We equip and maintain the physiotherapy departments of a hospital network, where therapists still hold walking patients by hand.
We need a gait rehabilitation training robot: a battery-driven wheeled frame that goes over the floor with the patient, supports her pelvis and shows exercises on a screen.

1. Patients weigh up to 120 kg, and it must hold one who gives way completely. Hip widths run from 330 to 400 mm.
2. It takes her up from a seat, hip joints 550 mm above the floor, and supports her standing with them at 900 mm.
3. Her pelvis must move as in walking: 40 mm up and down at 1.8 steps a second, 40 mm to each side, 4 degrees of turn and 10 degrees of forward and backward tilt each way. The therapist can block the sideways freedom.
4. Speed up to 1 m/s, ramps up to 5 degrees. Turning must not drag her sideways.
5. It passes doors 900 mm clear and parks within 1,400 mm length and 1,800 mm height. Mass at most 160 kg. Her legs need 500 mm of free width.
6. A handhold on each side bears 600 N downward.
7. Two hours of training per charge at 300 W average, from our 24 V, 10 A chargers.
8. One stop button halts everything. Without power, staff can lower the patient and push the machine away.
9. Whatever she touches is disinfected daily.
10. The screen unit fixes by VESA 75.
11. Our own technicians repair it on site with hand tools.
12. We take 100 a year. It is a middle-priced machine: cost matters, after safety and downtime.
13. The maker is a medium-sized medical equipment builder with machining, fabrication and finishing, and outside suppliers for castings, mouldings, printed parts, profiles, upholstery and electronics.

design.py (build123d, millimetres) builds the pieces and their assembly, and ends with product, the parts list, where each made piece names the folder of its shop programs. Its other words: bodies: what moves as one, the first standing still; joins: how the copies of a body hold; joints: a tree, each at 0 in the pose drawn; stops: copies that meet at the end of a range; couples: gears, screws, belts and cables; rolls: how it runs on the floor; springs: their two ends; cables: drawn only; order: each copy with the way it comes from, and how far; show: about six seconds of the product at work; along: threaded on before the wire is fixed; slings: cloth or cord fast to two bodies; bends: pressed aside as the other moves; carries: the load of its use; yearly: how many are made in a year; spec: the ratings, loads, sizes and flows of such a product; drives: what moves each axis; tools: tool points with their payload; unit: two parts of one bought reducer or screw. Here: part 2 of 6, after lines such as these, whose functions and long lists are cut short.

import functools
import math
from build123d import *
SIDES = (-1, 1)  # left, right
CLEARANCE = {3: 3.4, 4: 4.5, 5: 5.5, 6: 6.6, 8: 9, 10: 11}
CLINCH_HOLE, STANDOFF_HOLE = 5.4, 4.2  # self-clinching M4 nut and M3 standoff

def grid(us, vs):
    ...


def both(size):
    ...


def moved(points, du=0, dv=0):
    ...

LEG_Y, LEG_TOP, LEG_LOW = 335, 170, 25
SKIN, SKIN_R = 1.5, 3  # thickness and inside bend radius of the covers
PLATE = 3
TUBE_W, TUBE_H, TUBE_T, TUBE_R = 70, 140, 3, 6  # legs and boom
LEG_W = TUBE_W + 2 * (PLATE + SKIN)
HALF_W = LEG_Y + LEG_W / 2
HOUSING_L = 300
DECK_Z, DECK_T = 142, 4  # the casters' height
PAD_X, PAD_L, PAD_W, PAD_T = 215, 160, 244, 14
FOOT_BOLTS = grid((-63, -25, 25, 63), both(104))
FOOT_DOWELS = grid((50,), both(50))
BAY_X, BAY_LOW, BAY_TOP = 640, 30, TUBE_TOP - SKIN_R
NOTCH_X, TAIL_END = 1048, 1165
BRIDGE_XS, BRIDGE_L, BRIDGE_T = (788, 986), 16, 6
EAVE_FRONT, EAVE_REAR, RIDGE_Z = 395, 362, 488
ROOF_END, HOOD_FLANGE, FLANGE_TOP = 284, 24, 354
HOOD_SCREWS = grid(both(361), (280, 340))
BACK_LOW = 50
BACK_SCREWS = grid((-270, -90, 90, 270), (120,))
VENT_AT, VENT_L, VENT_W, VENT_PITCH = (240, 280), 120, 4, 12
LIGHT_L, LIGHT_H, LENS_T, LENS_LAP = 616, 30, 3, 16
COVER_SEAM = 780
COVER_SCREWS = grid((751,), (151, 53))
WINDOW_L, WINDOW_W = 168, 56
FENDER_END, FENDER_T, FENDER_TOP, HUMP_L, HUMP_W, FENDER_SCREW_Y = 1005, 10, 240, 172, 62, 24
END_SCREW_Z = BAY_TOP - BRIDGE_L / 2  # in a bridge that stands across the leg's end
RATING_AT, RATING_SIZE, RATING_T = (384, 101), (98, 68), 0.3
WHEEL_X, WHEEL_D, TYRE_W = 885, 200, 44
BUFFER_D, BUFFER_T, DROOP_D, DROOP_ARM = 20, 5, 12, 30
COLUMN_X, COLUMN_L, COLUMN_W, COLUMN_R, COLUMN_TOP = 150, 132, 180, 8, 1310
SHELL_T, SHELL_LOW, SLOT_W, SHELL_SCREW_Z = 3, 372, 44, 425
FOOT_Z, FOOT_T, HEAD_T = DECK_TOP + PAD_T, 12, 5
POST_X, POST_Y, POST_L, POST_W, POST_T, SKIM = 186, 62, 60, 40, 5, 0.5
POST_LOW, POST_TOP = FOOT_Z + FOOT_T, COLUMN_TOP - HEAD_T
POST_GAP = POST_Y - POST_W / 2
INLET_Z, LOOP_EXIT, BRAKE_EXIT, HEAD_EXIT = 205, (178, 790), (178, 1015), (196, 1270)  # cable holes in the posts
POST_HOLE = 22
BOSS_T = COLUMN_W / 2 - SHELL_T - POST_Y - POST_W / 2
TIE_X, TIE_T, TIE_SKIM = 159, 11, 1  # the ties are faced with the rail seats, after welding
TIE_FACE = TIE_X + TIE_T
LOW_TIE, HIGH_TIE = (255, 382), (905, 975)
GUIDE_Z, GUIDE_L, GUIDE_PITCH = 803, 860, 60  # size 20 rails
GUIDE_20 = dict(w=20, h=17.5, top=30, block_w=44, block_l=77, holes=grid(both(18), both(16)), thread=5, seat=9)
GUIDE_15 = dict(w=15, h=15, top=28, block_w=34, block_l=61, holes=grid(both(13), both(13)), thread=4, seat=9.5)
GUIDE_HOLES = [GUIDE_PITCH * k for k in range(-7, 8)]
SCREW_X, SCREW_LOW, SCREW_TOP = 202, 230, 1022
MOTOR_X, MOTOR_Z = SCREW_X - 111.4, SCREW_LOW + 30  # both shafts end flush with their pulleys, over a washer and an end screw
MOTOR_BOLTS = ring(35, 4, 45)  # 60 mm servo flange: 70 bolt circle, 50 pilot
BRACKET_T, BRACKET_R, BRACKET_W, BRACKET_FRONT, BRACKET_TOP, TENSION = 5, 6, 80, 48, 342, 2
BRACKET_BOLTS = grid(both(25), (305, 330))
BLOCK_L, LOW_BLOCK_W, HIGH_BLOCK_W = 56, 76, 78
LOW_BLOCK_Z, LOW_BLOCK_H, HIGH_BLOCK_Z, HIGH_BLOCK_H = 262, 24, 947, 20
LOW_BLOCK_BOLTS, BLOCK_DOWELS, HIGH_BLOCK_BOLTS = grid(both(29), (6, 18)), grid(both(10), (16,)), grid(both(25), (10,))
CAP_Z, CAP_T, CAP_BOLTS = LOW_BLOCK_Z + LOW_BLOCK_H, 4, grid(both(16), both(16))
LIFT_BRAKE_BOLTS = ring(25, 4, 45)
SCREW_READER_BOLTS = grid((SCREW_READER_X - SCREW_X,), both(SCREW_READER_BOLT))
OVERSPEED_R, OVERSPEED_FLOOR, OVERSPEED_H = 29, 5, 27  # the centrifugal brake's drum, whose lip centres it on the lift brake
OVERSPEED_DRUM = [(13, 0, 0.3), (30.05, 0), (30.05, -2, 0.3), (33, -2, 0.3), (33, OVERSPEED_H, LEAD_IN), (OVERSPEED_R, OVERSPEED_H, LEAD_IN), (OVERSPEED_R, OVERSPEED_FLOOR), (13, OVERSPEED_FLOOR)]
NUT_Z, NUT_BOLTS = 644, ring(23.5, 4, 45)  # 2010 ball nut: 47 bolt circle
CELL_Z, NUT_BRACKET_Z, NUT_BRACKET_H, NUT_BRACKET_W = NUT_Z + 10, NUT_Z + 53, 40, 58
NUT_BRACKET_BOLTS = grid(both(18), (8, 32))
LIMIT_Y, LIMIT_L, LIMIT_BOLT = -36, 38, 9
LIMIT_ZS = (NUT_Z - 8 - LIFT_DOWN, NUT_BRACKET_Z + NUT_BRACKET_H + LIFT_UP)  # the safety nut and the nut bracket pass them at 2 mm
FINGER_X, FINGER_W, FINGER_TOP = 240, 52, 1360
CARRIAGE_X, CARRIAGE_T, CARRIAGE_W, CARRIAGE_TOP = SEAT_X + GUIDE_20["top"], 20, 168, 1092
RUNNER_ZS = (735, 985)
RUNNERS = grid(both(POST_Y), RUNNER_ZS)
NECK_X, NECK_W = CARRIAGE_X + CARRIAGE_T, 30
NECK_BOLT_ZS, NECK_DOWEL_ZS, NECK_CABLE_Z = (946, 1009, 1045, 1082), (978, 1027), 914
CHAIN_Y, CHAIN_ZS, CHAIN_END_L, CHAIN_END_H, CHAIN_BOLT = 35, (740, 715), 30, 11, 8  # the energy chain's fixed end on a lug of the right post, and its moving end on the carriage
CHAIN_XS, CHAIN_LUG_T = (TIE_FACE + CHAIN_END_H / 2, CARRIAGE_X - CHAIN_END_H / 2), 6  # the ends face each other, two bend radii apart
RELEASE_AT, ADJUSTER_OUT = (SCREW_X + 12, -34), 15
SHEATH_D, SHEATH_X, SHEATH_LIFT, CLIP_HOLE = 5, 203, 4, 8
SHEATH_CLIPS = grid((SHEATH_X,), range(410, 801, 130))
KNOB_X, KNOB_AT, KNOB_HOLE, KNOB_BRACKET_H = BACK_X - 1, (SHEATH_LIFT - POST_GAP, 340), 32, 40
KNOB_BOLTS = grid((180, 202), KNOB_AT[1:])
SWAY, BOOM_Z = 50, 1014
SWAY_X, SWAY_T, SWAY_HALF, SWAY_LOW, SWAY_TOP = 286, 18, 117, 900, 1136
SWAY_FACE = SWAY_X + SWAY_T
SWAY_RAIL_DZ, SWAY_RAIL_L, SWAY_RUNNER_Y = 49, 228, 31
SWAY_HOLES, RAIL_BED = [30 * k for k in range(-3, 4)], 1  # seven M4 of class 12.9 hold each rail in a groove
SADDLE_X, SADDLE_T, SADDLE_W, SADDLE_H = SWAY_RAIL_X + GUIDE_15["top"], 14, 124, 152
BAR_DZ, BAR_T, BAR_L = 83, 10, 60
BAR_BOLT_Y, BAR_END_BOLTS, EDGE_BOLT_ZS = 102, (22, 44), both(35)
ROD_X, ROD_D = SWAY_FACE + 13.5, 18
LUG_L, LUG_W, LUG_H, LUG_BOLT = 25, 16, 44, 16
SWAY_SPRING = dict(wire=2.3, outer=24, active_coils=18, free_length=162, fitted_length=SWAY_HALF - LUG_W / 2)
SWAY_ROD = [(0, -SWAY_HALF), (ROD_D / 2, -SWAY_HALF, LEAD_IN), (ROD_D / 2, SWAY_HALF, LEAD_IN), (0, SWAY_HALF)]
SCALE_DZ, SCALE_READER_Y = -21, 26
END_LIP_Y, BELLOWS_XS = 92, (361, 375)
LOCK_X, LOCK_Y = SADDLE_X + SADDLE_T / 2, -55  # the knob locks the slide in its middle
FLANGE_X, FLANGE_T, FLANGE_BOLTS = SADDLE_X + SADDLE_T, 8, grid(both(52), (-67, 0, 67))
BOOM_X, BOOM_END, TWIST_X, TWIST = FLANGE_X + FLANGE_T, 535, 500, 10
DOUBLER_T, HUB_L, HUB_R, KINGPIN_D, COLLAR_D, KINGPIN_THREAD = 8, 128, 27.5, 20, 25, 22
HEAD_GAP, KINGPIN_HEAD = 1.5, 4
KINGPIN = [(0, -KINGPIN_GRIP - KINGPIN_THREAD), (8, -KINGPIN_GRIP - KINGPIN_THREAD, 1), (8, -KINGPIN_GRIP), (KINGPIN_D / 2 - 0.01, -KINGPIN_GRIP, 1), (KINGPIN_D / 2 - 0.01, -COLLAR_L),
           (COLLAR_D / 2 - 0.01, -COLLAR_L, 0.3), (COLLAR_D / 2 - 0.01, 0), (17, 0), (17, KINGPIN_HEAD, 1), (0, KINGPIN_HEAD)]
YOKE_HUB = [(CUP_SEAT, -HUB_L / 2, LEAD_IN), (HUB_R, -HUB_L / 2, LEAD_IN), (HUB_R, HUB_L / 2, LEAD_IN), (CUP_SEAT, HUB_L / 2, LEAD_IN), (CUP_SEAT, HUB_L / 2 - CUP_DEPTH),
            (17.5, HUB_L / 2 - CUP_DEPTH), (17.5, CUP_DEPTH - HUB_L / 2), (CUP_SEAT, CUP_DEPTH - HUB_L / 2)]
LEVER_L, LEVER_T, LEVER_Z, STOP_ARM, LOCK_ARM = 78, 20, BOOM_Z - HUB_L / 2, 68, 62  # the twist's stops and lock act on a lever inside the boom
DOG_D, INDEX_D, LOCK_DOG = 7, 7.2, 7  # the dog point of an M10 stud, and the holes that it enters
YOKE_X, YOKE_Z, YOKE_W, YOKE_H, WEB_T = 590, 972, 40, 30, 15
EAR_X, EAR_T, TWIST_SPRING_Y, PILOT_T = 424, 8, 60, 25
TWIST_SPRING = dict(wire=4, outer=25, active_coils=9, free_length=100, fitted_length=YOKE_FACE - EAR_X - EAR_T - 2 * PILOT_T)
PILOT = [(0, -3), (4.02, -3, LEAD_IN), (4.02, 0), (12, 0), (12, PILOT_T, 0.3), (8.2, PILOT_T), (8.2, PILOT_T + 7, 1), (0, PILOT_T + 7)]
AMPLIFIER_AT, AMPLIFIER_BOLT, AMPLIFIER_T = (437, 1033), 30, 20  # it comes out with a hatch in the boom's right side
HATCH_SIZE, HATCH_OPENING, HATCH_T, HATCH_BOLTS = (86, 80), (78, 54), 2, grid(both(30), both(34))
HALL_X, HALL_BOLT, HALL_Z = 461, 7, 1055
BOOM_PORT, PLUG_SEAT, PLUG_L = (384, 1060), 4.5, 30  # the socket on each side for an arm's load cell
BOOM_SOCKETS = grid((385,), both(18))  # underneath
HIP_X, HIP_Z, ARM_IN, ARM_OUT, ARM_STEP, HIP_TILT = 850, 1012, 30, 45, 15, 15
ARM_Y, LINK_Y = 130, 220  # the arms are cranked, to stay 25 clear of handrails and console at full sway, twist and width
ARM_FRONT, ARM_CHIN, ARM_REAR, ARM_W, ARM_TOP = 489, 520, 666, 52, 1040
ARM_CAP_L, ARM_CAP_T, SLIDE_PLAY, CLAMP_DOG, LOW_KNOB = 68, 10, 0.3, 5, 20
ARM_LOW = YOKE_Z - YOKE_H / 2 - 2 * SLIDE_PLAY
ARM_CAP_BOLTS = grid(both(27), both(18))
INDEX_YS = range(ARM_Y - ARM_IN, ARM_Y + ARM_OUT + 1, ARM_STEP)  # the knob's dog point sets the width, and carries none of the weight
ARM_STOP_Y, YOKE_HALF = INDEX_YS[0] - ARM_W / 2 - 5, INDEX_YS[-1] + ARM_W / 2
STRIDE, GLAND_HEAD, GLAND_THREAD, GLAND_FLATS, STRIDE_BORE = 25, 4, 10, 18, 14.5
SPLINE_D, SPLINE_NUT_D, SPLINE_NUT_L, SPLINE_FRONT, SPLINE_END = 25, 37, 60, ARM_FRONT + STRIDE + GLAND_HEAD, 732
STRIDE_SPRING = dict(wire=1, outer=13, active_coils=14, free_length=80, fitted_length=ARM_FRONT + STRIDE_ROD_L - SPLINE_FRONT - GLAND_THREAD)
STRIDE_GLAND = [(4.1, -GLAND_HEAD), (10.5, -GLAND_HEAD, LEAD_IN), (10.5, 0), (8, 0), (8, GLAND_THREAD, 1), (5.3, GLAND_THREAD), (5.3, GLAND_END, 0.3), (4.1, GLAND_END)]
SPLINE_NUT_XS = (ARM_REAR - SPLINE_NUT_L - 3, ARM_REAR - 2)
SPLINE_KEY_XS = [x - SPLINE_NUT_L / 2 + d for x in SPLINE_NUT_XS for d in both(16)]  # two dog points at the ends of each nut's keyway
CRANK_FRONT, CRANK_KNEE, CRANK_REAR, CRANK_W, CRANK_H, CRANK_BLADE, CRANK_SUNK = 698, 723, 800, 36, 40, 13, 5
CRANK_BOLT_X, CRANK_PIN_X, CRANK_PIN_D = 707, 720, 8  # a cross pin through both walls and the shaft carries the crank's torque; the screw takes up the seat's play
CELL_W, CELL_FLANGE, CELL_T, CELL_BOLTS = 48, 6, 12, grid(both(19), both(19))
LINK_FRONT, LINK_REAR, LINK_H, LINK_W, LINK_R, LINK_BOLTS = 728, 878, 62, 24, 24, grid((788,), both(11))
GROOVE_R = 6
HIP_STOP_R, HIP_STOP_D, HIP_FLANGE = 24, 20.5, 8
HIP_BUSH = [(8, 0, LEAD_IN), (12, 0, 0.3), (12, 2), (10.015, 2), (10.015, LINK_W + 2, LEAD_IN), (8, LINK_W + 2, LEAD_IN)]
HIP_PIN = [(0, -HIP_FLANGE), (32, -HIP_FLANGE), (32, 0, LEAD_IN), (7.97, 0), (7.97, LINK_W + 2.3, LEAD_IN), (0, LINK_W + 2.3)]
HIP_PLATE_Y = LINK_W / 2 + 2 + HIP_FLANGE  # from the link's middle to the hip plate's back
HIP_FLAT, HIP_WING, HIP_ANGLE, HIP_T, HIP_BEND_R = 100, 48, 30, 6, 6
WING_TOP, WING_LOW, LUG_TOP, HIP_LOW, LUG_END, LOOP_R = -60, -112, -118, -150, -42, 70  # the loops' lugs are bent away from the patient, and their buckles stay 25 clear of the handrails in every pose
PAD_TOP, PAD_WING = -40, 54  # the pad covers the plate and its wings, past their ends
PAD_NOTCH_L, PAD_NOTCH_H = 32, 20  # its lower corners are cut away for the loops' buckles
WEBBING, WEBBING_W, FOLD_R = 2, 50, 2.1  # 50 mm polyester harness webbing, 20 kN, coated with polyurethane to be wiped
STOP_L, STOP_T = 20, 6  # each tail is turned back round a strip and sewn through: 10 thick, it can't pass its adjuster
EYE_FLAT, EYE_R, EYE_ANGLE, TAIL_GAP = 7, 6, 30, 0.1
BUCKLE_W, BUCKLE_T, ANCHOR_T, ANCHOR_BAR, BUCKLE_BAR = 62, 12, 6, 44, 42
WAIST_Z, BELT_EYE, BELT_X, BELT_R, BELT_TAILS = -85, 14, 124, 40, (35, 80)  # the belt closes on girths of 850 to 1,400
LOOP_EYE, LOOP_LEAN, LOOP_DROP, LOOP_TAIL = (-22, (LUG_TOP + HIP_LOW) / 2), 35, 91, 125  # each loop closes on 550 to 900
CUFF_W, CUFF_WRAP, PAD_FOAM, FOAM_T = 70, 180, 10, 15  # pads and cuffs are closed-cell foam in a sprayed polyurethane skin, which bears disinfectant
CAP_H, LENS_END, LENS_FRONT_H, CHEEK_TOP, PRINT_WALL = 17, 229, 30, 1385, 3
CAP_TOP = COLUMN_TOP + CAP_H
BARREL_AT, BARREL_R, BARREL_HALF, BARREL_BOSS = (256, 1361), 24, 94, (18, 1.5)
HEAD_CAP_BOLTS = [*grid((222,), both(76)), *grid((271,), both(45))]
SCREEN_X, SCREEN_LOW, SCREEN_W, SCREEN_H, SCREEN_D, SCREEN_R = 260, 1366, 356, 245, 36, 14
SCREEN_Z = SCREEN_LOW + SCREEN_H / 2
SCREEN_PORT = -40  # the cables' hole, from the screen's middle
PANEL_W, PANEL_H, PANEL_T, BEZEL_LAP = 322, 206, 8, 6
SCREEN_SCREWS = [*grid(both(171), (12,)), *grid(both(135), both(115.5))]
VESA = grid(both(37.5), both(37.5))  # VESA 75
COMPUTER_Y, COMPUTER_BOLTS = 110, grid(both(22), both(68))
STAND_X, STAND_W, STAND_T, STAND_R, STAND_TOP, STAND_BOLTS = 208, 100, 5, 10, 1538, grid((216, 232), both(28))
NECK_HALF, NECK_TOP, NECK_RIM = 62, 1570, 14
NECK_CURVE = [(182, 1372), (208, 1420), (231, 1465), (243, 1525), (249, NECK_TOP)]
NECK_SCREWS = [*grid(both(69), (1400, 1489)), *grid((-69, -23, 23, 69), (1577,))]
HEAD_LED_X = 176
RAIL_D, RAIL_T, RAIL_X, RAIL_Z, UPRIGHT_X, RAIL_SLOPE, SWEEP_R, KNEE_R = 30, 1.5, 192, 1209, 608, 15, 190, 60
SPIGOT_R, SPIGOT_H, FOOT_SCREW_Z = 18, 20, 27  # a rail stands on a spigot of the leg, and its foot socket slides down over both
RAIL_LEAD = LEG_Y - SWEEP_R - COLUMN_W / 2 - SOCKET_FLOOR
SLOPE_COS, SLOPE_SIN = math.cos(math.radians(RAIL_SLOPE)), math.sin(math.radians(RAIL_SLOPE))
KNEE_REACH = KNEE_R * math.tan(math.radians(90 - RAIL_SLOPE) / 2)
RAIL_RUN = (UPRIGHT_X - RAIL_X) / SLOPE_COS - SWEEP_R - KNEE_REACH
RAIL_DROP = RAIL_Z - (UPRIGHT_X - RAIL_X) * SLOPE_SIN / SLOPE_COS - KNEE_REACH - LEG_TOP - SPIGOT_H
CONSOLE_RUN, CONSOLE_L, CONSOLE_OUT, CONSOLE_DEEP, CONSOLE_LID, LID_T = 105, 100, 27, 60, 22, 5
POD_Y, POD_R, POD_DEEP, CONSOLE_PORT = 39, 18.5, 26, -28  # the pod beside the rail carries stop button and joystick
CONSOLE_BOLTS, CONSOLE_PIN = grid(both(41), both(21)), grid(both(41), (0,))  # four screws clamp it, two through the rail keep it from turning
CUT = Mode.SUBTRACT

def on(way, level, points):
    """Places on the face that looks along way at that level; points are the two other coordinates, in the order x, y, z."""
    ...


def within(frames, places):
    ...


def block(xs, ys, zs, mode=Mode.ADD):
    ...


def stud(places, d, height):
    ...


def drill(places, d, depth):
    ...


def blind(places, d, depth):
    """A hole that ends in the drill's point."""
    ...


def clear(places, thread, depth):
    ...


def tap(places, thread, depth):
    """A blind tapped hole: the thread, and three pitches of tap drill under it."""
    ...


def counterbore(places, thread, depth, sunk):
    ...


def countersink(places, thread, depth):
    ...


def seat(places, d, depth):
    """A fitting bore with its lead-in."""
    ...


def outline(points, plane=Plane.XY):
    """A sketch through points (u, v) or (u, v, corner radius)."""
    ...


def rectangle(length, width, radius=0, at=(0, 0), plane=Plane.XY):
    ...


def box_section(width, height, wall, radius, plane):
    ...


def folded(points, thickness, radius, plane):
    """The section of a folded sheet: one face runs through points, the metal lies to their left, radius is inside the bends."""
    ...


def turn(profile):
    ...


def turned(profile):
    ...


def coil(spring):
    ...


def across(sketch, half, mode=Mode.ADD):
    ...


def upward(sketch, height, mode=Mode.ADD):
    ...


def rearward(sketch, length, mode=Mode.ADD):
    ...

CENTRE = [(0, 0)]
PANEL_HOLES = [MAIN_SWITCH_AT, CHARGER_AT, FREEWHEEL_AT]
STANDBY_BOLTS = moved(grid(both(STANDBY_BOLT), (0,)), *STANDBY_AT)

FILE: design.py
def make_back_panel():
    lip = HOUSING_L - ROOF_END - 0.5
    with BuildPart() as panel:
        across(folded([(SKIN, 0), (SKIN, EAVE_REAR - BACK_LOW), (SKIN - lip, EAVE_REAR - BACK_LOW + lip)], SKIN, SKIN_R, Plane.XZ), HALF_W - SKIN - 0.5)
        for s in SIDES:
            block(both(2 * SKIN), (s * (LEG_Y - LEG_W / 2 - 0.5), s * HALF_W), (0, LEG_TOP + 0.5 - BACK_LOW), CUT)
        clear(on("+X", SKIN, moved(BACK_SCREWS + HOOD_SCREWS, 0, -BACK_LOW)), 4, SKIN)
        clear(on("+X", SKIN, moved(STANDBY_BOLTS, 0, -BACK_LOW)), 4, SKIN)
        drill(on("+X", SKIN, moved(PANEL_HOLES, 0, -BACK_LOW)), 22.5, SKIN)
        drill(on("+X", SKIN, moved([KNOB_AT], 0, -BACK_LOW)), KNOB_HOLE, SKIN)  # passes over the lowering knob
        with BuildSketch(Plane.YZ):
            with Locations((VENT_AT[0], VENT_AT[1] - BACK_LOW), (-VENT_AT[0], VENT_AT[1] - BACK_LOW - 40)):
                with GridLocations(0, VENT_PITCH, 1, 6):
                    SlotOverall(VENT_L, VENT_W)
        extrude(amount=SKIN, mode=CUT)
    return panel.part


def channel():
    side = [(LEG_W / 2, LEG_LOW - LEG_TOP), (LEG_W / 2, -3.2), (LEG_W / 2 - 3.2, 0)]  # each rounded edge is two bends, so that the deep U clears the punch
    return folded(side + [(-y, z) for y, z in side[::-1]], SKIN, 2, Plane.YZ)


LEG_COVER_X = HOUSING_L + 0.5


def make_left_leg_cover():
    with BuildPart() as cover:
        rearward(channel(), COVER_SEAM - 0.5 - LEG_COVER_X)
        clear(on("+Y", LEG_W / 2, moved(COVER_SCREWS, -LEG_COVER_X, -LEG_TOP)), 4, SKIN)
        drill(on("+Z", 0, [(UPRIGHT_X - LEG_COVER_X, 0)]), 2 * SPIGOT_R + 8, SKIN)  # clears the spigot's weld
    return cover.part


def make_right_leg_cover():
    with BuildPart() as cover:
        add(mirror(make_left_leg_cover(), Plane.XZ, mode=Mode.PRIVATE))
    return cover.part


def make_wheel_cover():
    end, low, flat = TAIL_END + SKIN - COVER_SEAM, DECK_Z - 2 - LEG_TOP, LEG_W / 2 - SKIN - SKIN_R
    with BuildPart() as cover:
        rearward(channel(), end - SKIN - SKIN_R - 2)
        across(folded([(end, BAY_TOP - BRIDGE_L - LEG_TOP), (end, 0), (end - 12, 0)], SKIN, SKIN_R, Plane.XZ), flat - 2)
        across(outline([(NOTCH_X - COVER_SEAM, low, 6), (end - 2, low), (end - 2, -LEG_TOP), (NOTCH_X - COVER_SEAM, -LEG_TOP)], Plane.XZ), LEG_W, CUT)
        extrude(rectangle(WINDOW_L, WINDOW_W, 6, (WHEEL_X - COVER_SEAM, 0)), amount=-SKIN, mode=CUT)
        clear(on("+Z", 0, moved(grid(BRIDGE_XS, both(FENDER_SCREW_Y)), -COVER_SEAM)), 4, SKIN)
        clear(on("+X", end, grid(both(FENDER_SCREW_Y), (END_SCREW_Z - LEG_TOP,))), 4, SKIN)
    return cover.part


def make_fender():
    rise = FENDER_TOP - LEG_TOP - FENDER_T
    radius = ((HUMP_L / 2) ** 2 + rise**2) / (2 * rise)
    axis = [(0, FENDER_T + rise - radius)]
    with BuildPart() as fender:
        stud(on("+Y", -HUMP_W / 2, axis), 2 * radius, HUMP_W)
        fillet(fender.edges().filter_by(GeomType.CIRCLE), 4)
        block(both(2 * radius), both(HUMP_W), (-2 * radius, FENDER_T / 2), CUT)
        upward(rectangle(FENDER_END - COVER_SEAM, LEG_W - 2, 6, ((FENDER_END + COVER_SEAM) / 2 - WHEEL_X, 0)), FENDER_T)
        fillet(fender.faces().filter_by(Plane.XY).sort_by(Axis.Z)[-1].outer_wire().edges(), 2.5)
        drill(on("+Y", HUMP_W / 2 - PRINT_WALL, axis), 2 * (radius - PRINT_WALL), HUMP_W - 2 * PRINT_WALL)
        counterbore(on("+Z", FENDER_T, moved(grid(BRIDGE_XS, both(FENDER_SCREW_Y)), -WHEEL_X)), 4, FENDER_T, 4.5)
    return fender.part


def make_front_lens():
    with BuildPart() as lens:
        rearward(rectangle(LIGHT_L + 2 * LENS_LAP, LIGHT_H + 2 * LENS_LAP, 4, plane=Plane.YZ), LENS_T)
    return lens.part


def make_rating_plate():
    with BuildPart() as plate:
        upward(rectangle(*RATING_SIZE, 3), RATING_T)
    return plate.part


# ======== Column: a welded spine of two posts ========
def make_column_foot():
    with BuildPart() as foot:
        upward(rectangle(PAD_L - 6, PAD_W - 6, 8), FOOT_T)
        upward(rectangle(104, 66, 12), FOOT_T, CUT)
        clear(on("+Z", FOOT_T, FOOT_BOLTS), 10, FOOT_T)
        drill(on("+Z", FOOT_T, FOOT_DOWELS), 8, FOOT_T)
    return foot.part


def make_post():
    height = POST_TOP - POST_LOW
    with BuildPart() as post:
        upward(box_section(POST_L, POST_W, POST_T, POST_T + 1, Plane.XY), height)
        block((POST_L / 2 - SKIM, POST_L / 2), both(POST_W / 2), (0, height), CUT)  # rail seat, milled after welding
        drill(on("+X", POST_L / 2, [(0, GUIDE_Z + z - POST_LOW) for z in GUIDE_HOLES]), 5, POST_T)
        drill(on("-X", -POST_L / 2, [(0, INLET_Z - POST_LOW)]), POST_HOLE, POST_T)
        for way, s in (("-Y", -1), ("+Y", 1)):
            drill(on(way, s * POST_W / 2, grid((RAIL_X - POST_X,), (SHELL_SCREW_Z - POST_LOW, RAIL_Z - POST_LOW))), 10, POST_T)
            drill(on(way, s * POST_W / 2, moved([LOOP_EXIT, BRAKE_EXIT, HEAD_EXIT], -POST_X, -POST_LOW)), POST_HOLE, POST_T)
        drill(on("+Y", POST_W / 2, moved(SHEATH_CLIPS, -POST_X, -POST_LOW)), CLIP_HOLE, POST_T)
        drill(on("-Y", -POST_W / 2, moved(KNOB_BOLTS, -POST_X, -POST_LOW)), 5, POST_T)
    return post.part


def make_post_boss():
    with BuildPart() as boss:
        stud(on("+Z", 0, CENTRE), 30, BOSS_T)
        drill(on("+Z", BOSS_T, CENTRE), 10, BOSS_T)
    return boss.part


def make_chain_lug():
    with BuildPart() as lug:
        block(both(CHAIN_END_L / 2), (CHAIN_Y - POST_GAP, POST_GAP - CHAIN_Y), (-CHAIN_LUG_T, 0))
        drill(on("+Z", 0, grid(both(CHAIN_BOLT), (0,))), 3, CHAIN_LUG_T)
    return lug.part


def tie(span, bolts, limit_z, dowels=()):
    with BuildPart() as plate:
        block((0, TIE_T), both(POST_GAP), (0, span[1] - span[0]))
        drill(on("+X", TIE_T, moved(bolts, 0, -span[0])), 6, TIE_T)
        drill(on("+X", TIE_T, moved(grid((LIMIT_Y,), both(LIMIT_BOLT)), 0, limit_z - span[0])), 3, TIE_T)
        if dowels:
            drill(on("+X", TIE_T, moved(dowels, 0, -span[0])), 8, TIE_T)
    return plate.part


def make_low_tie():
    return tie(LOW_TIE, moved(LOW_BLOCK_BOLTS, 0, LOW_BLOCK_Z) + BRACKET_BOLTS, LIMIT_ZS[0], moved(BLOCK_DOWELS, 0, LOW_BLOCK_Z))


def make_high_tie():
    return tie(HIGH_TIE, moved(HIGH_BLOCK_BOLTS, 0, HIGH_BLOCK_Z), LIMIT_ZS[1])


COLUMN_MID = COLUMN_X + COLUMN_L / 2


def make_head_plate():
    with BuildPart() as plate:
        upward(rectangle(COLUMN_L - 2 * SHELL_T - 4, COLUMN_W - 2 * SHELL_T - 1, COLUMN_R, (-1.5, 0)), HEAD_T)
        upward(rectangle(COLUMN_L, FINGER_W, 4, (FINGER_X - COLUMN_X, 0)), HEAD_T, CUT)
        drill(on("+Z", HEAD_T, grid((POST_X - COLUMN_MID,), both(POST_Y))), 24, HEAD_T)  # cable way and vent
        drill(on("+Z", HEAD_T, [(HEAD_EXIT[0] - COLUMN_MID, 0)]), POST_HOLE, HEAD_T)
        drill(on("+Z", HEAD_T, moved(HEAD_CAP_BOLTS, -COLUMN_MID)), 4, HEAD_T)
        drill(on("+Z", HEAD_T, moved(STAND_BOLTS, -COLUMN_MID)), 5, HEAD_T)
    return plate.part


def make_column_shell():  # a 6063 profile, open at the rear for the carriage
    with BuildPart() as shell:
        upward(box_section(COLUMN_L, COLUMN_W, SHELL_T, COLUMN_R, Plane.XY), COLUMN_TOP - SHELL_LOW)
        block((0, COLUMN_L), both(SLOT_W / 2), (0, COLUMN_TOP), CUT)
        for way, s in (("-Y", -1), ("+Y", 1)):
            clear(on(way, s * COLUMN_W / 2, grid((RAIL_X - COLUMN_MID,), (SHELL_SCREW_Z - SHELL_LOW, RAIL_Z - SHELL_LOW))), 10, SHELL_T)
    return shell.part


# ======== Lift ========
def bearing_block(width, height, bolts):
    xs = (TIE_FACE - SCREW_X, TIE_FACE + BLOCK_L - SCREW_X)
    upward(rectangle(BLOCK_L, width, 2, (sum(xs) / 2, 0)), height)
    drill(on("+Z", height, CENTRE), 27, height)
    clear(on("+X", xs[1], bolts), 6, BLOCK_L)


def make_low_block():
    with BuildPart() as housing:
        bearing_block(LOW_BLOCK_W, LOW_BLOCK_H, LOW_BLOCK_BOLTS)
        blind(on("-X", TIE_FACE - SCREW_X, BLOCK_DOWELS), 8, 11)  # the dowels take the patient's weight
        seat(on("+Z", LOW_BLOCK_H, CENTRE), 32, 18)  # two 7002 bearings
        tap(on("+Z", LOW_BLOCK_H, CAP_BOLTS), 4, 10)
        tap(on("-Z", 0, SCREW_READER_BOLTS), 3, 6.5)
    return housing.part


def make_high_block():
    with BuildPart() as housing:
        bearing_block(HIGH_BLOCK_W, HIGH_BLOCK_H, HIGH_BLOCK_BOLTS)
        seat(on("-Z", 0, CENTRE), 32, 10)  # a 6002 bearing, free to float
        tap(on("+Z", HIGH_BLOCK_H, LIFT_BRAKE_BOLTS), 4, 10)
        drill(on("+Z", HIGH_BLOCK_H, moved([RELEASE_AT], -SCREW_X)), 5, HIGH_BLOCK_H)  # the release cable's adjuster
    return housing.part


def make_bearing_cap():
    with BuildPart() as cap:
        upward(rectangle(48, 48, 6), CAP_T)
        drill(on("+Z", CAP_T, CENTRE), 27, CAP_T)
        countersink(on("+Z", CAP_T, CAP_BOLTS), 4, CAP_T)
    return cap.part


def make_motor_bracket():
    back, high = TIE_X - MOTOR_X, BRACKET_TOP - MOTOR_Z
    with BuildPart() as bracket:
        across(folded([(BRACKET_FRONT - MOTOR_X, -BRACKET_T), (back, -BRACKET_T), (back, high)], BRACKET_T, BRACKET_R, Plane.XZ), BRACKET_W / 2)
        with BuildSketch():  # slots to tension the belt
            SlotCenterToCenter(2 * TENSION, 50.4)
            with Locations(*MOTOR_BOLTS):
                SlotCenterToCenter(2 * TENSION, CLEARANCE[5])
        extrude(amount=-BRACKET_T, mode=CUT)
        clear(on("+X", back, moved(BRACKET_BOLTS, 0, -MOTOR_Z)), 6, BRACKET_T)
    return bracket.part


def make_knob_bracket():
    outside = -POST_Y - POST_W / 2 - PLATE
    with BuildPart() as bracket:
        across(folded(moved([(KNOB_BOLTS[0][0] - 10, outside), (KNOB_X, outside), (KNOB_X, KNOB_AT[0] + 20)], -KNOB_X), PLATE, PLATE, Plane.XY), KNOB_BRACKET_H / 2)
        clear(on("-Y", outside, moved(KNOB_BOLTS, -KNOB_X, -KNOB_AT[1])), 5, PLATE)
        drill(on("+X", 0, [(KNOB_AT[0], 0)]), 22.5, PLATE)
    return bracket.part


def make_overspeed_drum():
    with BuildPart() as drum:
        turn(OVERSPEED_DRUM)
        clear(on("+Z", OVERSPEED_FLOOR, LIFT_BRAKE_BOLTS), 4, OVERSPEED_FLOOR)
    return drum.part


def make_nut_bracket():
    half, back = NUT_BRACKET_W / 2, CARRIAGE_X - SCREW_X
    with BuildPart() as bracket:
        upward(outline([(-half, -half, 12), (back, -half), (back, half), (-half, half, 12)]), NUT_BRACKET_H)
        drill(on("+Z", NUT_BRACKET_H, CENTRE), 24, NUT_BRACKET_H)
        counterbore(on("+Z", NUT_BRACKET_H, NUT_BOLTS), 6, NUT_BRACKET_H, 6.5)
        tap(on("+X", back, NUT_BRACKET_BOLTS), 6, 17)
    return bracket.part


RUNNER_BOLTS = [(y + dy, z + dz) for y, z in RUNNERS for dz, dy in GUIDE_20["holes"]]


def make_carriage():
    shoulder, top = RUNNER_ZS[1] + 32 - NUT_BRACKET_Z, CARRIAGE_TOP - NUT_BRACKET_Z
    edge = [(CARRIAGE_W / 2, 0, 6), (CARRIAGE_W / 2, shoulder, 6), (44, shoulder, 20), (NECK_W / 2 + 5, top, 6)]
    with BuildPart() as plate:
        rearward(outline(edge + [(-y, *rest) for y, *rest in edge[::-1]], Plane.YZ), CARRIAGE_T)
        for s in SIDES:
            rearward(rectangle(40, 76, 12, (s * 46, 110), Plane.YZ), CARRIAGE_T, CUT)
        face = lambda points: on("+X", CARRIAGE_T, moved(points, 0, -NUT_BRACKET_Z))
        clear(face(RUNNER_BOLTS), 5, CARRIAGE_T)
        clear(face(moved(NUT_BRACKET_BOLTS, 0, NUT_BRACKET_Z)), 6, CARRIAGE_T)
        drill(face(grid((0,), NECK_BOLT_ZS)), 10, CARRIAGE_T)
        drill(face(grid((0,), NECK_DOWEL_ZS)), 8, CARRIAGE_T)
        drill(face([(0, NECK_CABLE_Z)]), 18, CARRIAGE_T)
        tap(on("-X", 0, moved(grid((CHAIN_Y,), both(CHAIN_BOLT)), 0, CHAIN_ZS[1] - NUT_BRACKET_Z)), 3, 7)
    return plate.part


def make_neck_block():
    length, top = SWAY_X - NECK_X, CARRIAGE_TOP - SWAY_LOW
    with BuildPart() as neck:
        rearward(rectangle(NECK_W, top, 8, (0, top / 2), Plane.YZ), length)
        face = lambda zs: on("+X", length, [(0, z - SWAY_LOW) for z in zs])
        clear(face(NECK_BOLT_ZS), 10, length)
        drill(face(NECK_DOWEL_ZS), 8, length)
        drill(face([NECK_CABLE_Z]), 18, length)
    return neck.part


# ======== Sway slide ========
SWAY_RAIL_BOLTS = grid(SWAY_HOLES, both(SWAY_RAIL_DZ))
SADDLE_BOLTS = [(y + dy, z + dz) for y, z in grid(both(SWAY_RUNNER_Y), both(SWAY_RAIL_DZ)) for dy, dz in GUIDE_15["holes"]]
BAR_BOLTS = grid(both(BAR_BOLT_Y), both(BAR_DZ))
END_BOLTS = grid(BAR_END_BOLTS, both(BAR_DZ)) + grid((-SWAY_T / 2,), EDGE_BOLT_ZS)
SCALE_READER_BOLTS = moved(grid(both(12), (0,)), SCALE_READER_Y, SCALE_DZ)


def make_sway_plate():
    with BuildPart() as plate:
        rearward(rectangle(2 * SWAY_HALF, SWAY_TOP - SWAY_LOW, 8, (0, (SWAY_TOP + SWAY_LOW) / 2 - BOOM_Z), Plane.YZ), SWAY_T)
        middle = lambda zs: on("+X", SWAY_T, [(0, z - BOOM_Z) for z in zs])
        counterbore(middle(NECK_BOLT_ZS), 10, SWAY_T, 11)
        drill(middle(NECK_DOWEL_ZS), 8, SWAY_T)
        drill(middle([NECK_CABLE_Z]), 18, SWAY_T)
        for z in both(SWAY_RAIL_DZ):
            block((SWAY_T - RAIL_BED, SWAY_T), both(SWAY_HALF), [z + dz for dz in both(GUIDE_15["w"] / 2 + 0.05)], CUT)
        drill(on("+X", SWAY_T, SWAY_RAIL_BOLTS), 4, SWAY_T)
        for way, s in (("-Y", -1), ("+Y", 1)):
            tap(on(way, s * SWAY_HALF, grid((SWAY_T / 2,), EDGE_BOLT_ZS)), 4, 9)
        clear(on("+X", SWAY_T, BAR_BOLTS), 5, SWAY_T)
    return plate.part


def sway_bar(hole_y):
    with BuildPart() as bar:
        block((0, BAR_L), both(SWAY_HALF), both(BAR_T / 2))
        tap(on("-X", 0, grid(both(BAR_BOLT_Y), (0,))), 5, 13)
        for way, s in (("-Y", -1), ("+Y", 1)):
            tap(on(way, s * SWAY_HALF, grid(BAR_END_BOLTS, (0,))), 4, 9)
        drill(on("+Z", BAR_T / 2, [(LOCK_X - SWAY_FACE, hole_y)]), 10, BAR_T)
    return bar.part


def make_sway_bar():  # the slide's roof, with the lock
    return sway_bar(LOCK_Y)


def make_damper_bar():  # the slide's floor, with the damper
    return sway_bar(0)


def make_sway_end():
    with BuildPart() as cover:
        extrude(folded([(BAR_L + 2 * PLATE, END_LIP_Y - SWAY_HALF), (BAR_L + 2 * PLATE, PLATE), (-SWAY_T, PLATE)], PLATE, PLATE, Plane.XY), amount=BAR_DZ + 8, both=True)
        clear(on("+Y", PLATE, END_BOLTS), 4, PLATE)
        clear(on("+Y", PLATE, [(ROD_X - SWAY_FACE, 0)]), 5, PLATE)
    return cover.part


def make_sway_rod():
    with BuildPart() as rod:
        turn(SWAY_ROD)
        tap(on("+Z", SWAY_HALF, CENTRE) + on("-Z", -SWAY_HALF, CENTRE), 5, 10)
    return rod.part


def make_sway_spring():
    return coil(SWAY_SPRING)


def make_saddle():
    with BuildPart() as saddle:
        rearward(rectangle(SADDLE_W, SADDLE_H, 3, plane=Plane.YZ), SADDLE_T)
        counterbore(on("+X", SADDLE_T, SADDLE_BOLTS + grid((0,), both(LUG_BOLT))), 4, SADDLE_T, 6.5)
        drill(on("+X", SADDLE_T, FLANGE_BOLTS), 6, SADDLE_T)
        drill(on("+X", SADDLE_T, SCALE_READER_BOLTS), 3, SADDLE_T)
        drill(on("+X", SADDLE_T, [(SCALE_READER_Y, SCALE_DZ)]), 9, SADDLE_T)  # the reader's cable
    return saddle.part


def make_spring_lug():
    with BuildPart() as lug:
        block((-LUG_L, 0), both(LUG_W / 2), both(LUG_H / 2))
        drill(on("+Y", LUG_W / 2, [(ROD_X - SADDLE_X, 0)]), ROD_D + 1, LUG_W)
        tap(on("+X", 0, grid((0,), both(LUG_BOLT))), 4, 10)
    return lug.part

# ======== Boom and yoke ========
def make_boom_flange():
    with BuildPart() as flange:
        rearward(rectangle(SADDLE_W, SADDLE_H, 3, plane=Plane.YZ), FLANGE_T)
        clear(on("+X", FLANGE_T, FLANGE_BOLTS), 6, FLANGE_T)
        rearward(rectangle(TUBE_W - 2 * TUBE_T - 2, TUBE_H - 30, 8, plane=Plane.YZ), FLANGE_T, CUT)
    return flange.part


def make_boom():
    with BuildPart() as boom:
        rearward(box_section(TUBE_W, TUBE_H, TUBE_T, TUBE_R, Plane.YZ), BOOM_END - BOOM_X)
        drill(on("+Z", TUBE_H / 2, [(TWIST_X - BOOM_X, 0)]), KINGPIN_D, TUBE_H)
        drill(on("+Z", TUBE_H / 2, [(TWIST_X - BOOM_X, 0)]), COLLAR_D, TUBE_T)
        clear(on("-Z", -TUBE_H / 2, [(TWIST_X - LOCK_ARM - BOOM_X, 0)]), 10, TUBE_T)
        clear(on("+Z", TUBE_H / 2, grid((HALL_X - BOOM_X,), both(HALL_BOLT))), 3, TUBE_T)
        drill(on("-Z", -TUBE_H / 2, moved(BOOM_SOCKETS, -BOOM_X)), 12, TUBE_T)
        drill(on("+Y", TUBE_W / 2, moved([BOOM_PORT], -BOOM_X, -BOOM_Z)), 12, TUBE_W)
        hatch = moved([AMPLIFIER_AT], -BOOM_X, -BOOM_Z)[0]
        extrude(rectangle(*HATCH_OPENING, 6, hatch, Plane.XZ.offset(-TUBE_W / 2)), amount=TUBE_T, mode=CUT)
        drill(on("+Y", TUBE_W / 2, moved(HATCH_BOLTS, *hatch)), 4, TUBE_T)
    return boom.part


def make_boom_hatch():
    with BuildPart() as hatch:
        upward(rectangle(*HATCH_SIZE, 6), HATCH_T)
        clear(on("+Z", HATCH_T, HATCH_BOLTS + grid(both(AMPLIFIER_BOLT), (0,))), 4, HATCH_T)
    return hatch.part


def make_doubler():
    with BuildPart() as doubler:
        upward(outline([(-LOCK_ARM - 14, -12, 8), (26, -27, 8), (26, 27, 8), (-LOCK_ARM - 14, 12, 8)]), DOUBLER_T)
        drill(on("+Z", DOUBLER_T, CENTRE), KINGPIN_D, DOUBLER_T)
        drill(on("+Z", DOUBLER_T, [(-LOCK_ARM, 0)]), 10, DOUBLER_T)
    return doubler.part


def make_spring_ear():
    root = TUBE_W / 2 - TWIST_SPRING_Y
    with BuildPart() as ear:
        rearward(outline([(root, -18), (14, -14, 10), (14, 14, 10), (root, 18)], Plane.YZ), EAR_T)
        drill(on("+X", EAR_T, CENTRE), 8, EAR_T)
    return ear.part


def make_kingpin():
    with BuildPart() as pin:
        turn(KINGPIN)
        blind(on("+Z", KINGPIN_HEAD, grid((0,), both(6))), 4.2, 5)  # for a pin spanner
    return pin.part


def make_twist_lever():  # at full twist a flank lies flat on the buffer on the boom's wall
    reach, twist = TUBE_W / 2 - TUBE_T - BUFFER_T, math.radians(TWIST)
    half = lambda arm: (reach - arm * math.sin(twist)) / math.cos(twist)
    with BuildPart() as lever:
        upward(outline([(-20, -half(20)), (-20, half(20)), (-LEVER_L, half(LEVER_L), 3), (-LEVER_L, -half(LEVER_L), 3)]), LEVER_T)
        drill(on("+Z", LEVER_T, CENTRE), 2 * HUB_R, LEVER_T)
        drill(on("+Z", LEVER_T, [(-LOCK_ARM, 0)]), INDEX_D, LEVER_T)
    return lever.part


def make_yoke_hub():
    with BuildPart() as hub:
        turn(YOKE_HUB)
        blind(on("-X", -HUB_R, [(0, HALL_Z - BOOM_Z)]), 6.1, 3.2)  # the twist sensor's magnet
    return hub.part


def make_yoke_web():
    front, rear, top = TWIST_X + HUB_R - YOKE_X, YOKE_W / 2 + 12, BOOM_Z + HUB_L / 2 - 8 - YOKE_Z
    half_w, half_h = YOKE_W / 2, YOKE_H / 2
    edge = [(front, -half_h), (-half_w, -half_h), (-half_w, half_h, 4), (half_w, half_h, 4), (half_w, -half_h), (rear, -half_h, 3), (rear, half_h + 18, 15), (front + 22, top, 15), (front, top)]
    with BuildPart() as web:
        across(outline(edge, Plane.XZ), WEB_T / 2)
    return web.part


def make_cross_bar():
    with BuildPart() as bar:
        across(box_section(YOKE_W, YOKE_H, TUBE_T, 5, Plane.XZ), YOKE_HALF)
        drill(on("-X", -YOKE_W / 2, grid(both(TWIST_SPRING_Y), (0,))), 8, TUBE_T)
        drill(on("+Z", YOKE_H / 2, grid((0,), both(ARM_STOP_Y))), 6, TUBE_T)
        drill(on("-Z", -YOKE_H / 2, [(0, s * y) for s in SIDES for y in INDEX_YS]), INDEX_D, TUBE_T)
    return bar.part


def make_bar_end():  # closes the bar, and stops the arm
    with BuildPart() as end:
        upward(rectangle(YOKE_W + 5, YOKE_H + 5, 7.5), PLATE)
    return end.part


def make_spring_pilot():
    return turned(PILOT)


def make_twist_spring():
    return coil(TWIST_SPRING)


# ======== Pelvic arms ========
def make_arm_block():
    front, rear, low, top = ARM_FRONT - YOKE_X, ARM_REAR - YOKE_X, ARM_LOW - HIP_Z, ARM_TOP - HIP_Z
    with BuildPart() as arm:
        across(outline([(front, -top, 3), (ARM_CHIN - YOKE_X, -top, 12), (-ARM_CAP_L / 2, low), (ARM_CAP_L / 2, low), (rear, -top, 6), (rear, top, 6), (front, top, 3)], Plane.XZ), ARM_W / 2)
        block(both(YOKE_W / 2 + SLIDE_PLAY), both(ARM_W), (low, low + YOKE_H + 2 * SLIDE_PLAY), CUT)
        drill(on("+X", rear, CENTRE), SPLINE_NUT_D, rear - front)
        drill(on("-X", front, CENTRE), SPLINE_NUT_D + 1, SPLINE_NUT_XS[0] - SPLINE_NUT_L - 2 - ARM_FRONT)  # leads the nuts to their seat
        drill(on("+Z", top, [(x - YOKE_X, 0) for x in SPLINE_KEY_XS]), 6, top)
        tap(on("-X", front, CELL_BOLTS), 4, 9)
        tap(on("-Z", low, ARM_CAP_BOLTS), 6, 14)
    return arm.part


def make_arm_cap():
    with BuildPart() as cap:
        upward(rectangle(ARM_CAP_L, ARM_W, 4), ARM_CAP_T)
        counterbore(on("-Z", 0, ARM_CAP_BOLTS), 6, ARM_CAP_T, 6)
        drill(on("-Z", 0, CENTRE), 10, ARM_CAP_T)
    return cap.part


def make_stride_gland():
    with BuildPart() as gland:
        turn(STRIDE_GLAND)
        for s in SIDES:
            block(both(SPLINE_D), (s * GLAND_FLATS / 2, s * SPLINE_D), (-GLAND_HEAD, 0), CUT)
    return gland.part


def make_stride_spring():
    return coil(STRIDE_SPRING)


def make_arm_crank():  # +y is toward the patient
    half, out = CRANK_W / 2, ARM_Y - LINK_Y + LINK_W / 2 - CRANK_SUNK
    plan = [(CRANK_FRONT, half, 2), (SPLINE_END + 7, half, 8), (SPLINE_END + 20, out + CRANK_BLADE, 14), (CRANK_REAR, out + CRANK_BLADE, 3), (CRANK_REAR, out, 1), (CRANK_KNEE, out, 3),
            (CRANK_KNEE, -45, 12), (CRANK_FRONT + 15, -half, 12), (CRANK_FRONT, -half, 2)]
    with BuildPart() as crank:
        across(outline([(x - HIP_X, *rest) for x, *rest in plan]), CRANK_H / 2)
        seat(on("-X", CRANK_FRONT - HIP_X, CENTRE), SPLINE_D, SPLINE_END - CRANK_FRONT)
        clear(on("+Y", half, [(CRANK_BOLT_X - HIP_X, 0)]), 6, half)
        drill(on("+Z", CRANK_H / 2, [(CRANK_PIN_X - HIP_X, 0)]), CRANK_PIN_D, CRANK_H)
        drill(on("-Y", out, moved(LINK_BOLTS, -HIP_X)), 6, CRANK_BLADE)
    return crank.part


def make_hip_link():
    front, rear = LINK_FRONT - HIP_X, LINK_REAR - HIP_X
    with BuildPart() as link:
        across(rectangle(rear - front, LINK_H, LINK_R, ((front + rear) / 2, 0), Plane.XZ), LINK_W / 2)
        with BuildSketch(Plane.XZ.offset(-LINK_W / 2)):  # the crank lies in this groove, which takes the patient's moment
            with Locations((front, 0)):
                RectangleRounded(2 * (CRANK_REAR + GROOVE_R - LINK_FRONT), CRANK_H + 0.2, GROOVE_R)
        extrude(amount=CRANK_SUNK, mode=CUT)
        seat(on("+Y", LINK_W / 2, CENTRE), 20, LINK_W)
        drill(on("+Y", LINK_W / 2, [(-HIP_STOP_R, 0)]), HIP_STOP_D, 10)
        clear(on("-Y", -LINK_W / 2, moved(LINK_BOLTS, -HIP_X)), 6, LINK_W)
    return link.part


def make_hip_bush():
    return turned(HIP_BUSH)


def make_hip_pin():
    with BuildPart() as pin:
        turn(HIP_PIN)
        tap(on("+Z", HIP_PIN[-1][1], CENTRE), 6, 12)
        drill(on("+Z", 0, [(-HIP_STOP_R, 0)]), 8, HIP_FLANGE)
    return pin.part


WING_WAY = Vector(math.cos(math.radians(HIP_ANGLE)), math.sin(math.radians(HIP_ANGLE)))


def wing(s, along):
    """A point on the back of a hip plate's front (-1) or rear (1) wing; +y is toward the patient."""
    return (s * (HIP_FLAT / 2 + along * WING_WAY.X), along * WING_WAY.Y)


# ======== Harness ========
LOOP_WAY = (0, math.sin(math.radians(LOOP_LEAN)), -math.cos(math.radians(LOOP_LEAN)))
# Where the buckles are bolted to a hip plate, front and rear: x runs along the webbing, z out of the plate.
BELT_ANCHORS = [Plane(origin=(*wing(s, BELT_EYE), WAIST_Z), x_dir=(s * WING_WAY.X, WING_WAY.Y, 0), z_dir=(s * WING_WAY.Y, -WING_WAY.X, 0)).location for s in SIDES]
LOOP_ANCHORS = [Plane(origin=(s * LOOP_R, *LOOP_EYE), x_dir=LOOP_WAY, z_dir=(s, 0, 0)).location for s in SIDES]
BELT_KNEE, BELT_REACH = (BELT_X - HIP_FLAT / 2) / WING_WAY.X, BELT_R * math.tan(math.radians(90 - HIP_ANGLE) / 2)
EYE_RISE = (2 * FOLD_R - TAIL_GAP - (2 * EYE_R + WEBBING) * (1 - math.cos(math.radians(EYE_ANGLE)))) / math.sin(math.radians(EYE_ANGLE))
EYE_L = EYE_FLAT + EYE_RISE * math.cos(math.radians(EYE_ANGLE)) + (2 * EYE_R + WEBBING) * math.sin(math.radians(EYE_ANGLE))
EYE = [(EYE_ANGLE, EYE_R), EYE_RISE, (-EYE_ANGLE, EYE_R), EYE_FLAT, (-180, FOLD_R)]  # from the tail, which lies on the strap, up and round a buckle's bar
STOP = [STOP_L, (180, STOP_T / 2)]
BELT_HALF = [*STOP, BELT_TAILS[0], *EYE, BELT_KNEE - BELT_REACH - BELT_EYE - ANCHOR_BAR, (90 - HIP_ANGLE, BELT_R),
             LINK_Y - HIP_PLATE_Y - BUCKLE_BAR - wing(1, BELT_KNEE)[1] - BELT_REACH, *EYE[::-1], BELT_TAILS[1], *STOP[::-1]]
THIGH_STRAP = [*STOP, LOOP_TAIL, *EYE, LOOP_DROP, (180, LOOP_R), LOOP_DROP, *EYE[::-1], LOOP_TAIL, *STOP[::-1]]


def wings(length):
    return [wing(-1, length), wing(-1, 0), wing(1, 0), wing(1, length)]


def wing_tips(piece, thickness):
    """The four corners at the ends of a bent strip."""
    corners = piece.edges().filter_by(GeomType.LINE).filter_by(lambda e: abs(e.length - thickness) < 0.01)
    return corners.sort_by(lambda e: abs(e.center().X))[-4:]


def make_hip_plate():
    neck, head = HIP_FLAT / 2 - 7, HIP_PIN[1][0]
    with BuildPart() as plate:
        upward(folded(wings(HIP_WING), HIP_T, HIP_BEND_R, Plane.XY.offset(WING_LOW)), WING_TOP - WING_LOW)
        fillet(wing_tips(plate, HIP_T), 10)
        extrude(outline([(-neck, LUG_TOP), (neck, LUG_TOP), (neck, WING_TOP), (head + 1, head + 3, 26), (-head - 1, head + 3, 26), (-neck, WING_TOP)], Plane.XZ), amount=HIP_T, dir=(0, 1, 0))
        upward(folded([(LOOP_R, LUG_END), (LOOP_R, HIP_T), (-LOOP_R, HIP_T), (-LOOP_R, LUG_END)], HIP_T, HIP_BEND_R, Plane.XY.offset(HIP_LOW)), LUG_TOP - HIP_LOW)
        fillet(plate.edges().filter_by(Axis.X).group_by(Axis.Y)[0], 10)
        drill(BELT_ANCHORS + LOOP_ANCHORS, 6, HIP_T)
    return plate.part


def make_hip_pad():
    inward = HIP_T * math.tan(math.radians(HIP_ANGLE / 2))
    with BuildPart() as pad:
        upward(folded([(x - math.copysign(inward, x), y) for x, y in wings(PAD_WING)], FOAM_T, FOAM_T, Plane.XY), PAD_TOP - HIP_LOW)
        with Locations(*(Pos(-s * inward, 0) * Pos(*wing(s, PAD_WING)) * Rot(0, 0, s * HIP_ANGLE) for s in SIDES)):
            block(both(PAD_NOTCH_L), both(2 * FOAM_T), (0, PAD_NOTCH_H), CUT)
        fillet(wing_tips(pad, FOAM_T), 12)
    return pad.part


def stations(move):
    """The start, middle and end of a strap's move, seen from its start."""
    if not isinstance(move, tuple):
        return [Pos(), Pos(move, 0)]
    angle, radius = move
    centre = radius + WEBBING if angle > 0 else -radius
    return [Pos(0, centre) * Rot(0, 0, share * angle) * Pos(0, -centre) for share in (0, 0.5, 1)]


def webbing(moves):
    """A strap whose right face starts at the origin along x. Each move is a length, or a bend (degrees to the left, inside radius)."""
    here = Pos()
    with BuildPart() as strap:
        with BuildSketch():
            with BuildLine():
                Line((0, 0), (0, WEBBING))
                for steps in map(stations, moves):
                    for face in (0, WEBBING):
                        points = [(here * step * Pos(0, face)).position for step in steps]
                        Line(*points) if len(points) == 2 else ThreePointArc(*points)
                    here *= steps[-1]
                Line(here.position, (here * Pos(0, WEBBING)).position)
            make_face()
        extrude(amount=WEBBING_W / 2, both=True)
    return strap.part


def turn_backs(moves):
    """Where the strips lie in a strap's first and last fold."""
    last = math.prod((stations(move)[-1] for move in moves[:-1]), start=Pos())
    return [end * Pos(STOP_L / 2, WEBBING, 0) for end in (Pos(), last)]


def make_strap_stop():
    with BuildPart() as strip:
        block(both(STOP_L / 2), (0, STOP_T), both(WEBBING_W / 2))
    return strip.part


def make_belt_half():  # from a hip plate's wing to a belt buckle
    return webbing(BELT_HALF)


def make_belt_pad():  # behind a belt buckle
    with BuildPart() as pad:
        upward(rectangle(120, WEBBING_W + 10, 12), PAD_FOAM)
    return pad.part


def make_thigh_strap():  # from a hip plate's front lug through the crotch to its rear lug
    return webbing(THIGH_STRAP)


def make_thigh_cuff():  # the loop's padding
    with BuildPart() as cuff:
        revolve(rectangle(PAD_FOAM, CUFF_W, at=(LOOP_R - PAD_FOAM / 2, 0), plane=Plane.XZ), Axis.Z, CUFF_WRAP)
    return cuff.part


# ======== Head ========
def head_point(x, z):
    return (x - COLUMN_MID, z - COLUMN_TOP)


def make_column_cap():
    lens_end, screen, shelf, cheek = LENS_END - COLUMN_MID, SCREEN_X - COLUMN_MID, SCREEN_LOW - 0.5 - COLUMN_TOP, CHEEK_TOP - COLUMN_TOP
    bolts = moved(HEAD_CAP_BOLTS, -COLUMN_MID)
    with BuildPart() as cap:
        upward(rectangle(COLUMN_L, COLUMN_W, COLUMN_R), cheek)
        stud(on("+Y", -BARREL_HALF, [head_point(*BARREL_AT)]), 2 * BARREL_R - 0.4, 2 * BARREL_HALF)
        fillet(cap.faces().filter_by(Plane.XZ).filter_by(lambda f: abs(f.center().Y) > BARREL_HALF - 0.1).edges(), 3)
        for way, s in (("-Y", -1), ("+Y", 1)):
            stud(on(way, s * BARREL_HALF, [head_point(*BARREL_AT)]), *BARREL_BOSS)
        block((-COLUMN_L, lens_end), both(COLUMN_W), (CAP_H, 2 * cheek), CUT)  # for the lens
        block((screen - 0.5, COLUMN_L), both(COLUMN_W), (shelf, 2 * cheek), CUT)  # for the screen
        block((-COLUMN_L, screen + 0.5), both(NECK_HALF + 0.5), (CAP_H, 2 * cheek), CUT)  # for the neck
        upward(rectangle(COLUMN_L - 2 * PRINT_WALL, COLUMN_W - 2 * PRINT_WALL, COLUMN_R - PRINT_WALL), CAP_H - 2 * PRINT_WALL, CUT)
        for s in SIDES:
            block((lens_end + PRINT_WALL, screen - 4), (s * (NECK_HALF + 4), s * (COLUMN_W / 2 - PRINT_WALL)), (0, cheek - PRINT_WALL), CUT)
        block((STAND_X - 23 - COLUMN_MID, screen + 0.5), both(STAND_W / 2 + 1), (0, CAP_H), CUT)  # for the screen's stand
        block((screen, COLUMN_L), both(SLOT_W / 2), (0, FINGER_TOP - COLUMN_TOP), CUT)  # the slot's end
        block((HEAD_LED_X - 6 - COLUMN_MID, HEAD_LED_X + 6 - COLUMN_MID), both(72), (CAP_H - PRINT_WALL, CAP_H), CUT)
        drill(on("+Z", CAP_H, [(HEAD_LED_X - COLUMN_MID, 66)]), 8.5, CAP_H)
        stud(on("+Z", 0, bolts), 12, CAP_H - 1)
        counterbore(on("+Z", cheek, bolts), 4, cheek, cheek - 10)
    return cap.part


def make_status_lens():
    length, top = LENS_END - 0.3 - COLUMN_X, CHEEK_TOP - CAP_TOP
    with BuildPart() as lens:
        with BuildSketch(Plane.XZ):
            with BuildLine():
                Polyline((0, LENS_FRONT_H - 12), (0, 0), (length, 0), (length, top), (length - 12, top))
                Spline((length - 12, top), (42, top - 9), (20, LENS_FRONT_H + 5), (6, LENS_FRONT_H - 1), (0, LENS_FRONT_H - 12), tangents=((-1, 0), (0, -1)))
            make_face()
        extrude(amount=COLUMN_W / 2, both=True)
        upward(rectangle(2 * length, COLUMN_W - 0.4, 18, (length + 0.2, 0)), top + 1, Mode.INTERSECT)
        block((NECK_CURVE[0][0] - 0.5 - COLUMN_X, 2 * length), both(NECK_HALF + 0.5), (0, 2 * top), CUT)
    return lens.part


def neck_side(wall):
    """The neck's sweep, seen from the side, that far under its skin; x from the screen's back."""
    curve = [(x + wall * 1.15 - SCREEN_X, min(z, NECK_TOP - wall) - CAP_TOP) for x, z in NECK_CURVE]
    with BuildSketch(Plane.XZ) as side:
        with BuildLine():
            Polyline(curve[0], (curve[0][0], -wall), (wall, -wall), (wall, curve[-1][1]), curve[-1])
            Spline(*curve, tangents=((0.25, 1), (0.1, 1)))
        make_face()
    return side.sketch


def make_screen_neck():
    low, high = CHEEK_TOP + 4 - CAP_TOP, NECK_TOP + NECK_RIM - CAP_TOP
    with BuildPart() as neck:
        across(neck_side(0), NECK_HALF)
        fillet(neck.edges().filter_by(GeomType.BSPLINE), 4)
        rearward(rectangle(2 * (NECK_HALF + NECK_RIM), high - low, 6, (0, (high + low) / 2), Plane.YZ.offset(-2)), 2)
        across(neck_side(2.5), NECK_HALF - PRINT_WALL, CUT)
        clear(on("+X", 0, moved(NECK_SCREWS, 0, -CAP_TOP)), 3, 2)
    return neck.part


def make_screen_stand():
    with BuildPart() as stand:
        across(folded([(STAND_X - SCREEN_X, 0), (0, 0), (0, STAND_TOP - COLUMN_TOP)], STAND_T, STAND_R, Plane.XZ), STAND_W / 2)
        clear(on("+Z", STAND_T, moved(STAND_BOLTS, -SCREEN_X)), 5, STAND_T)
        clear(on("+X", 0, moved(VESA, 0, SCREEN_Z - COLUMN_TOP)), 4, STAND_T)
        drill(on("+X", 0, [(0, SCREEN_Z + SCREEN_PORT - COLUMN_TOP)]), 30, STAND_T)
    return stand.part


def make_screen_back():
    with BuildPart() as back:
        rearward(rectangle(SCREEN_W, SCREEN_H, SCREEN_R, plane=Plane.YZ), PLATE)
        face = lambda points: on("+X", PLATE, points)
        clear(face(SCREEN_SCREWS), 3, PLATE)
        drill(face(VESA), CLINCH_HOLE, PLATE)
        drill(face(moved(NECK_SCREWS, 0, -SCREEN_Z) + moved(COMPUTER_BOLTS, COMPUTER_Y)), 3, PLATE)
        drill(face([(0, SCREEN_PORT)]), 30, PLATE)
    return back.part


def make_screen_frame():
    depth = SCREEN_D - PLATE
    with BuildPart() as frame:
        rearward(rectangle(SCREEN_W, SCREEN_H, SCREEN_R, plane=Plane.YZ), depth)
        fillet(frame.faces().sort_by(Axis.X)[-1].edges(), 4)
        rearward(rectangle(SCREEN_W - 2 * PRINT_WALL, SCREEN_H - 2 * PRINT_WALL, SCREEN_R - PRINT_WALL, plane=Plane.YZ), depth - PRINT_WALL, CUT)
        rearward(rectangle(PANEL_W - 2 * BEZEL_LAP, PANEL_H - 2 * BEZEL_LAP, 2, plane=Plane.YZ), depth, CUT)
        stud(on("+X", 0, SCREEN_SCREWS), 9, depth - PRINT_WALL + 0.5)
        drill(on("-X", 0, SCREEN_SCREWS), 2.3, 12)
    return frame.part


# ======== Handrails and console ========
def rail_path(first=0, last=None):
    """The left rail's centre line, from its end in the column's socket: the stretch from `first` degrees of the sweep to `last` along the slope, or all of it."""
    out, down, fall = Vector(0, -1, 0), Vector(SLOPE_COS, 0, -SLOPE_SIN), Vector(0, 0, -1)
    sweep_at = lambda a: out * (RAIL_LEAD + SWEEP_R * math.sin(math.radians(a))) + down * SWEEP_R * (1 - math.cos(math.radians(a)))
    edges = [Edge.make_three_point_arc(sweep_at(first), sweep_at((first + 90) / 2), sweep_at(90))]
    knee = sweep_at(90) + down * (last or RAIL_RUN)
    edges.append(Edge.make_line(sweep_at(90), knee))
    if last is None:
        upright = knee + (down + fall) * KNEE_REACH
        edges = [Edge.make_line((0, 0, 0), sweep_at(0)), *edges, Edge.make_tangent_arc(knee, down, upright), Edge.make_line(upright, upright + fall * RAIL_DROP)]
    return Wire(edges)


def swept_tube(path, outside, bore):
    with BuildPart() as tube:
        with BuildSketch(Plane(origin=path @ 0, z_dir=path % 0)):
            Circle(outside / 2)
            Circle(bore / 2, mode=CUT)
        sweep(path=path)
    return tube.part


def console_place():
    """On the left rail's axis, in the rail's own coordinates: x down the slope, z square to it."""
    return Pos(0, -RAIL_LEAD - SWEEP_R, 0) * Rot(0, RAIL_SLOPE, 0) * Pos(SWEEP_R + CONSOLE_RUN, 0, 0)


def make_left_rail():
    with BuildPart() as rail:
        add(swept_tube(rail_path(), RAIL_D, RAIL_D - 2 * RAIL_T))
        drill(within([console_place()], on("+Y", RAIL_D / 2, [(CONSOLE_PORT, 0)])), 12, RAIL_D / 2)  # the console's cables
        clear(within([console_place()], on("+Z", RAIL_D / 2, CONSOLE_PIN)), 4, RAIL_D)
    return rail.part


def make_right_rail():
    with BuildPart() as rail:
        add(mirror(swept_tube(rail_path(), RAIL_D, RAIL_D - 2 * RAIL_T), Plane.XZ, mode=Mode.PRIVATE))
    return rail.part
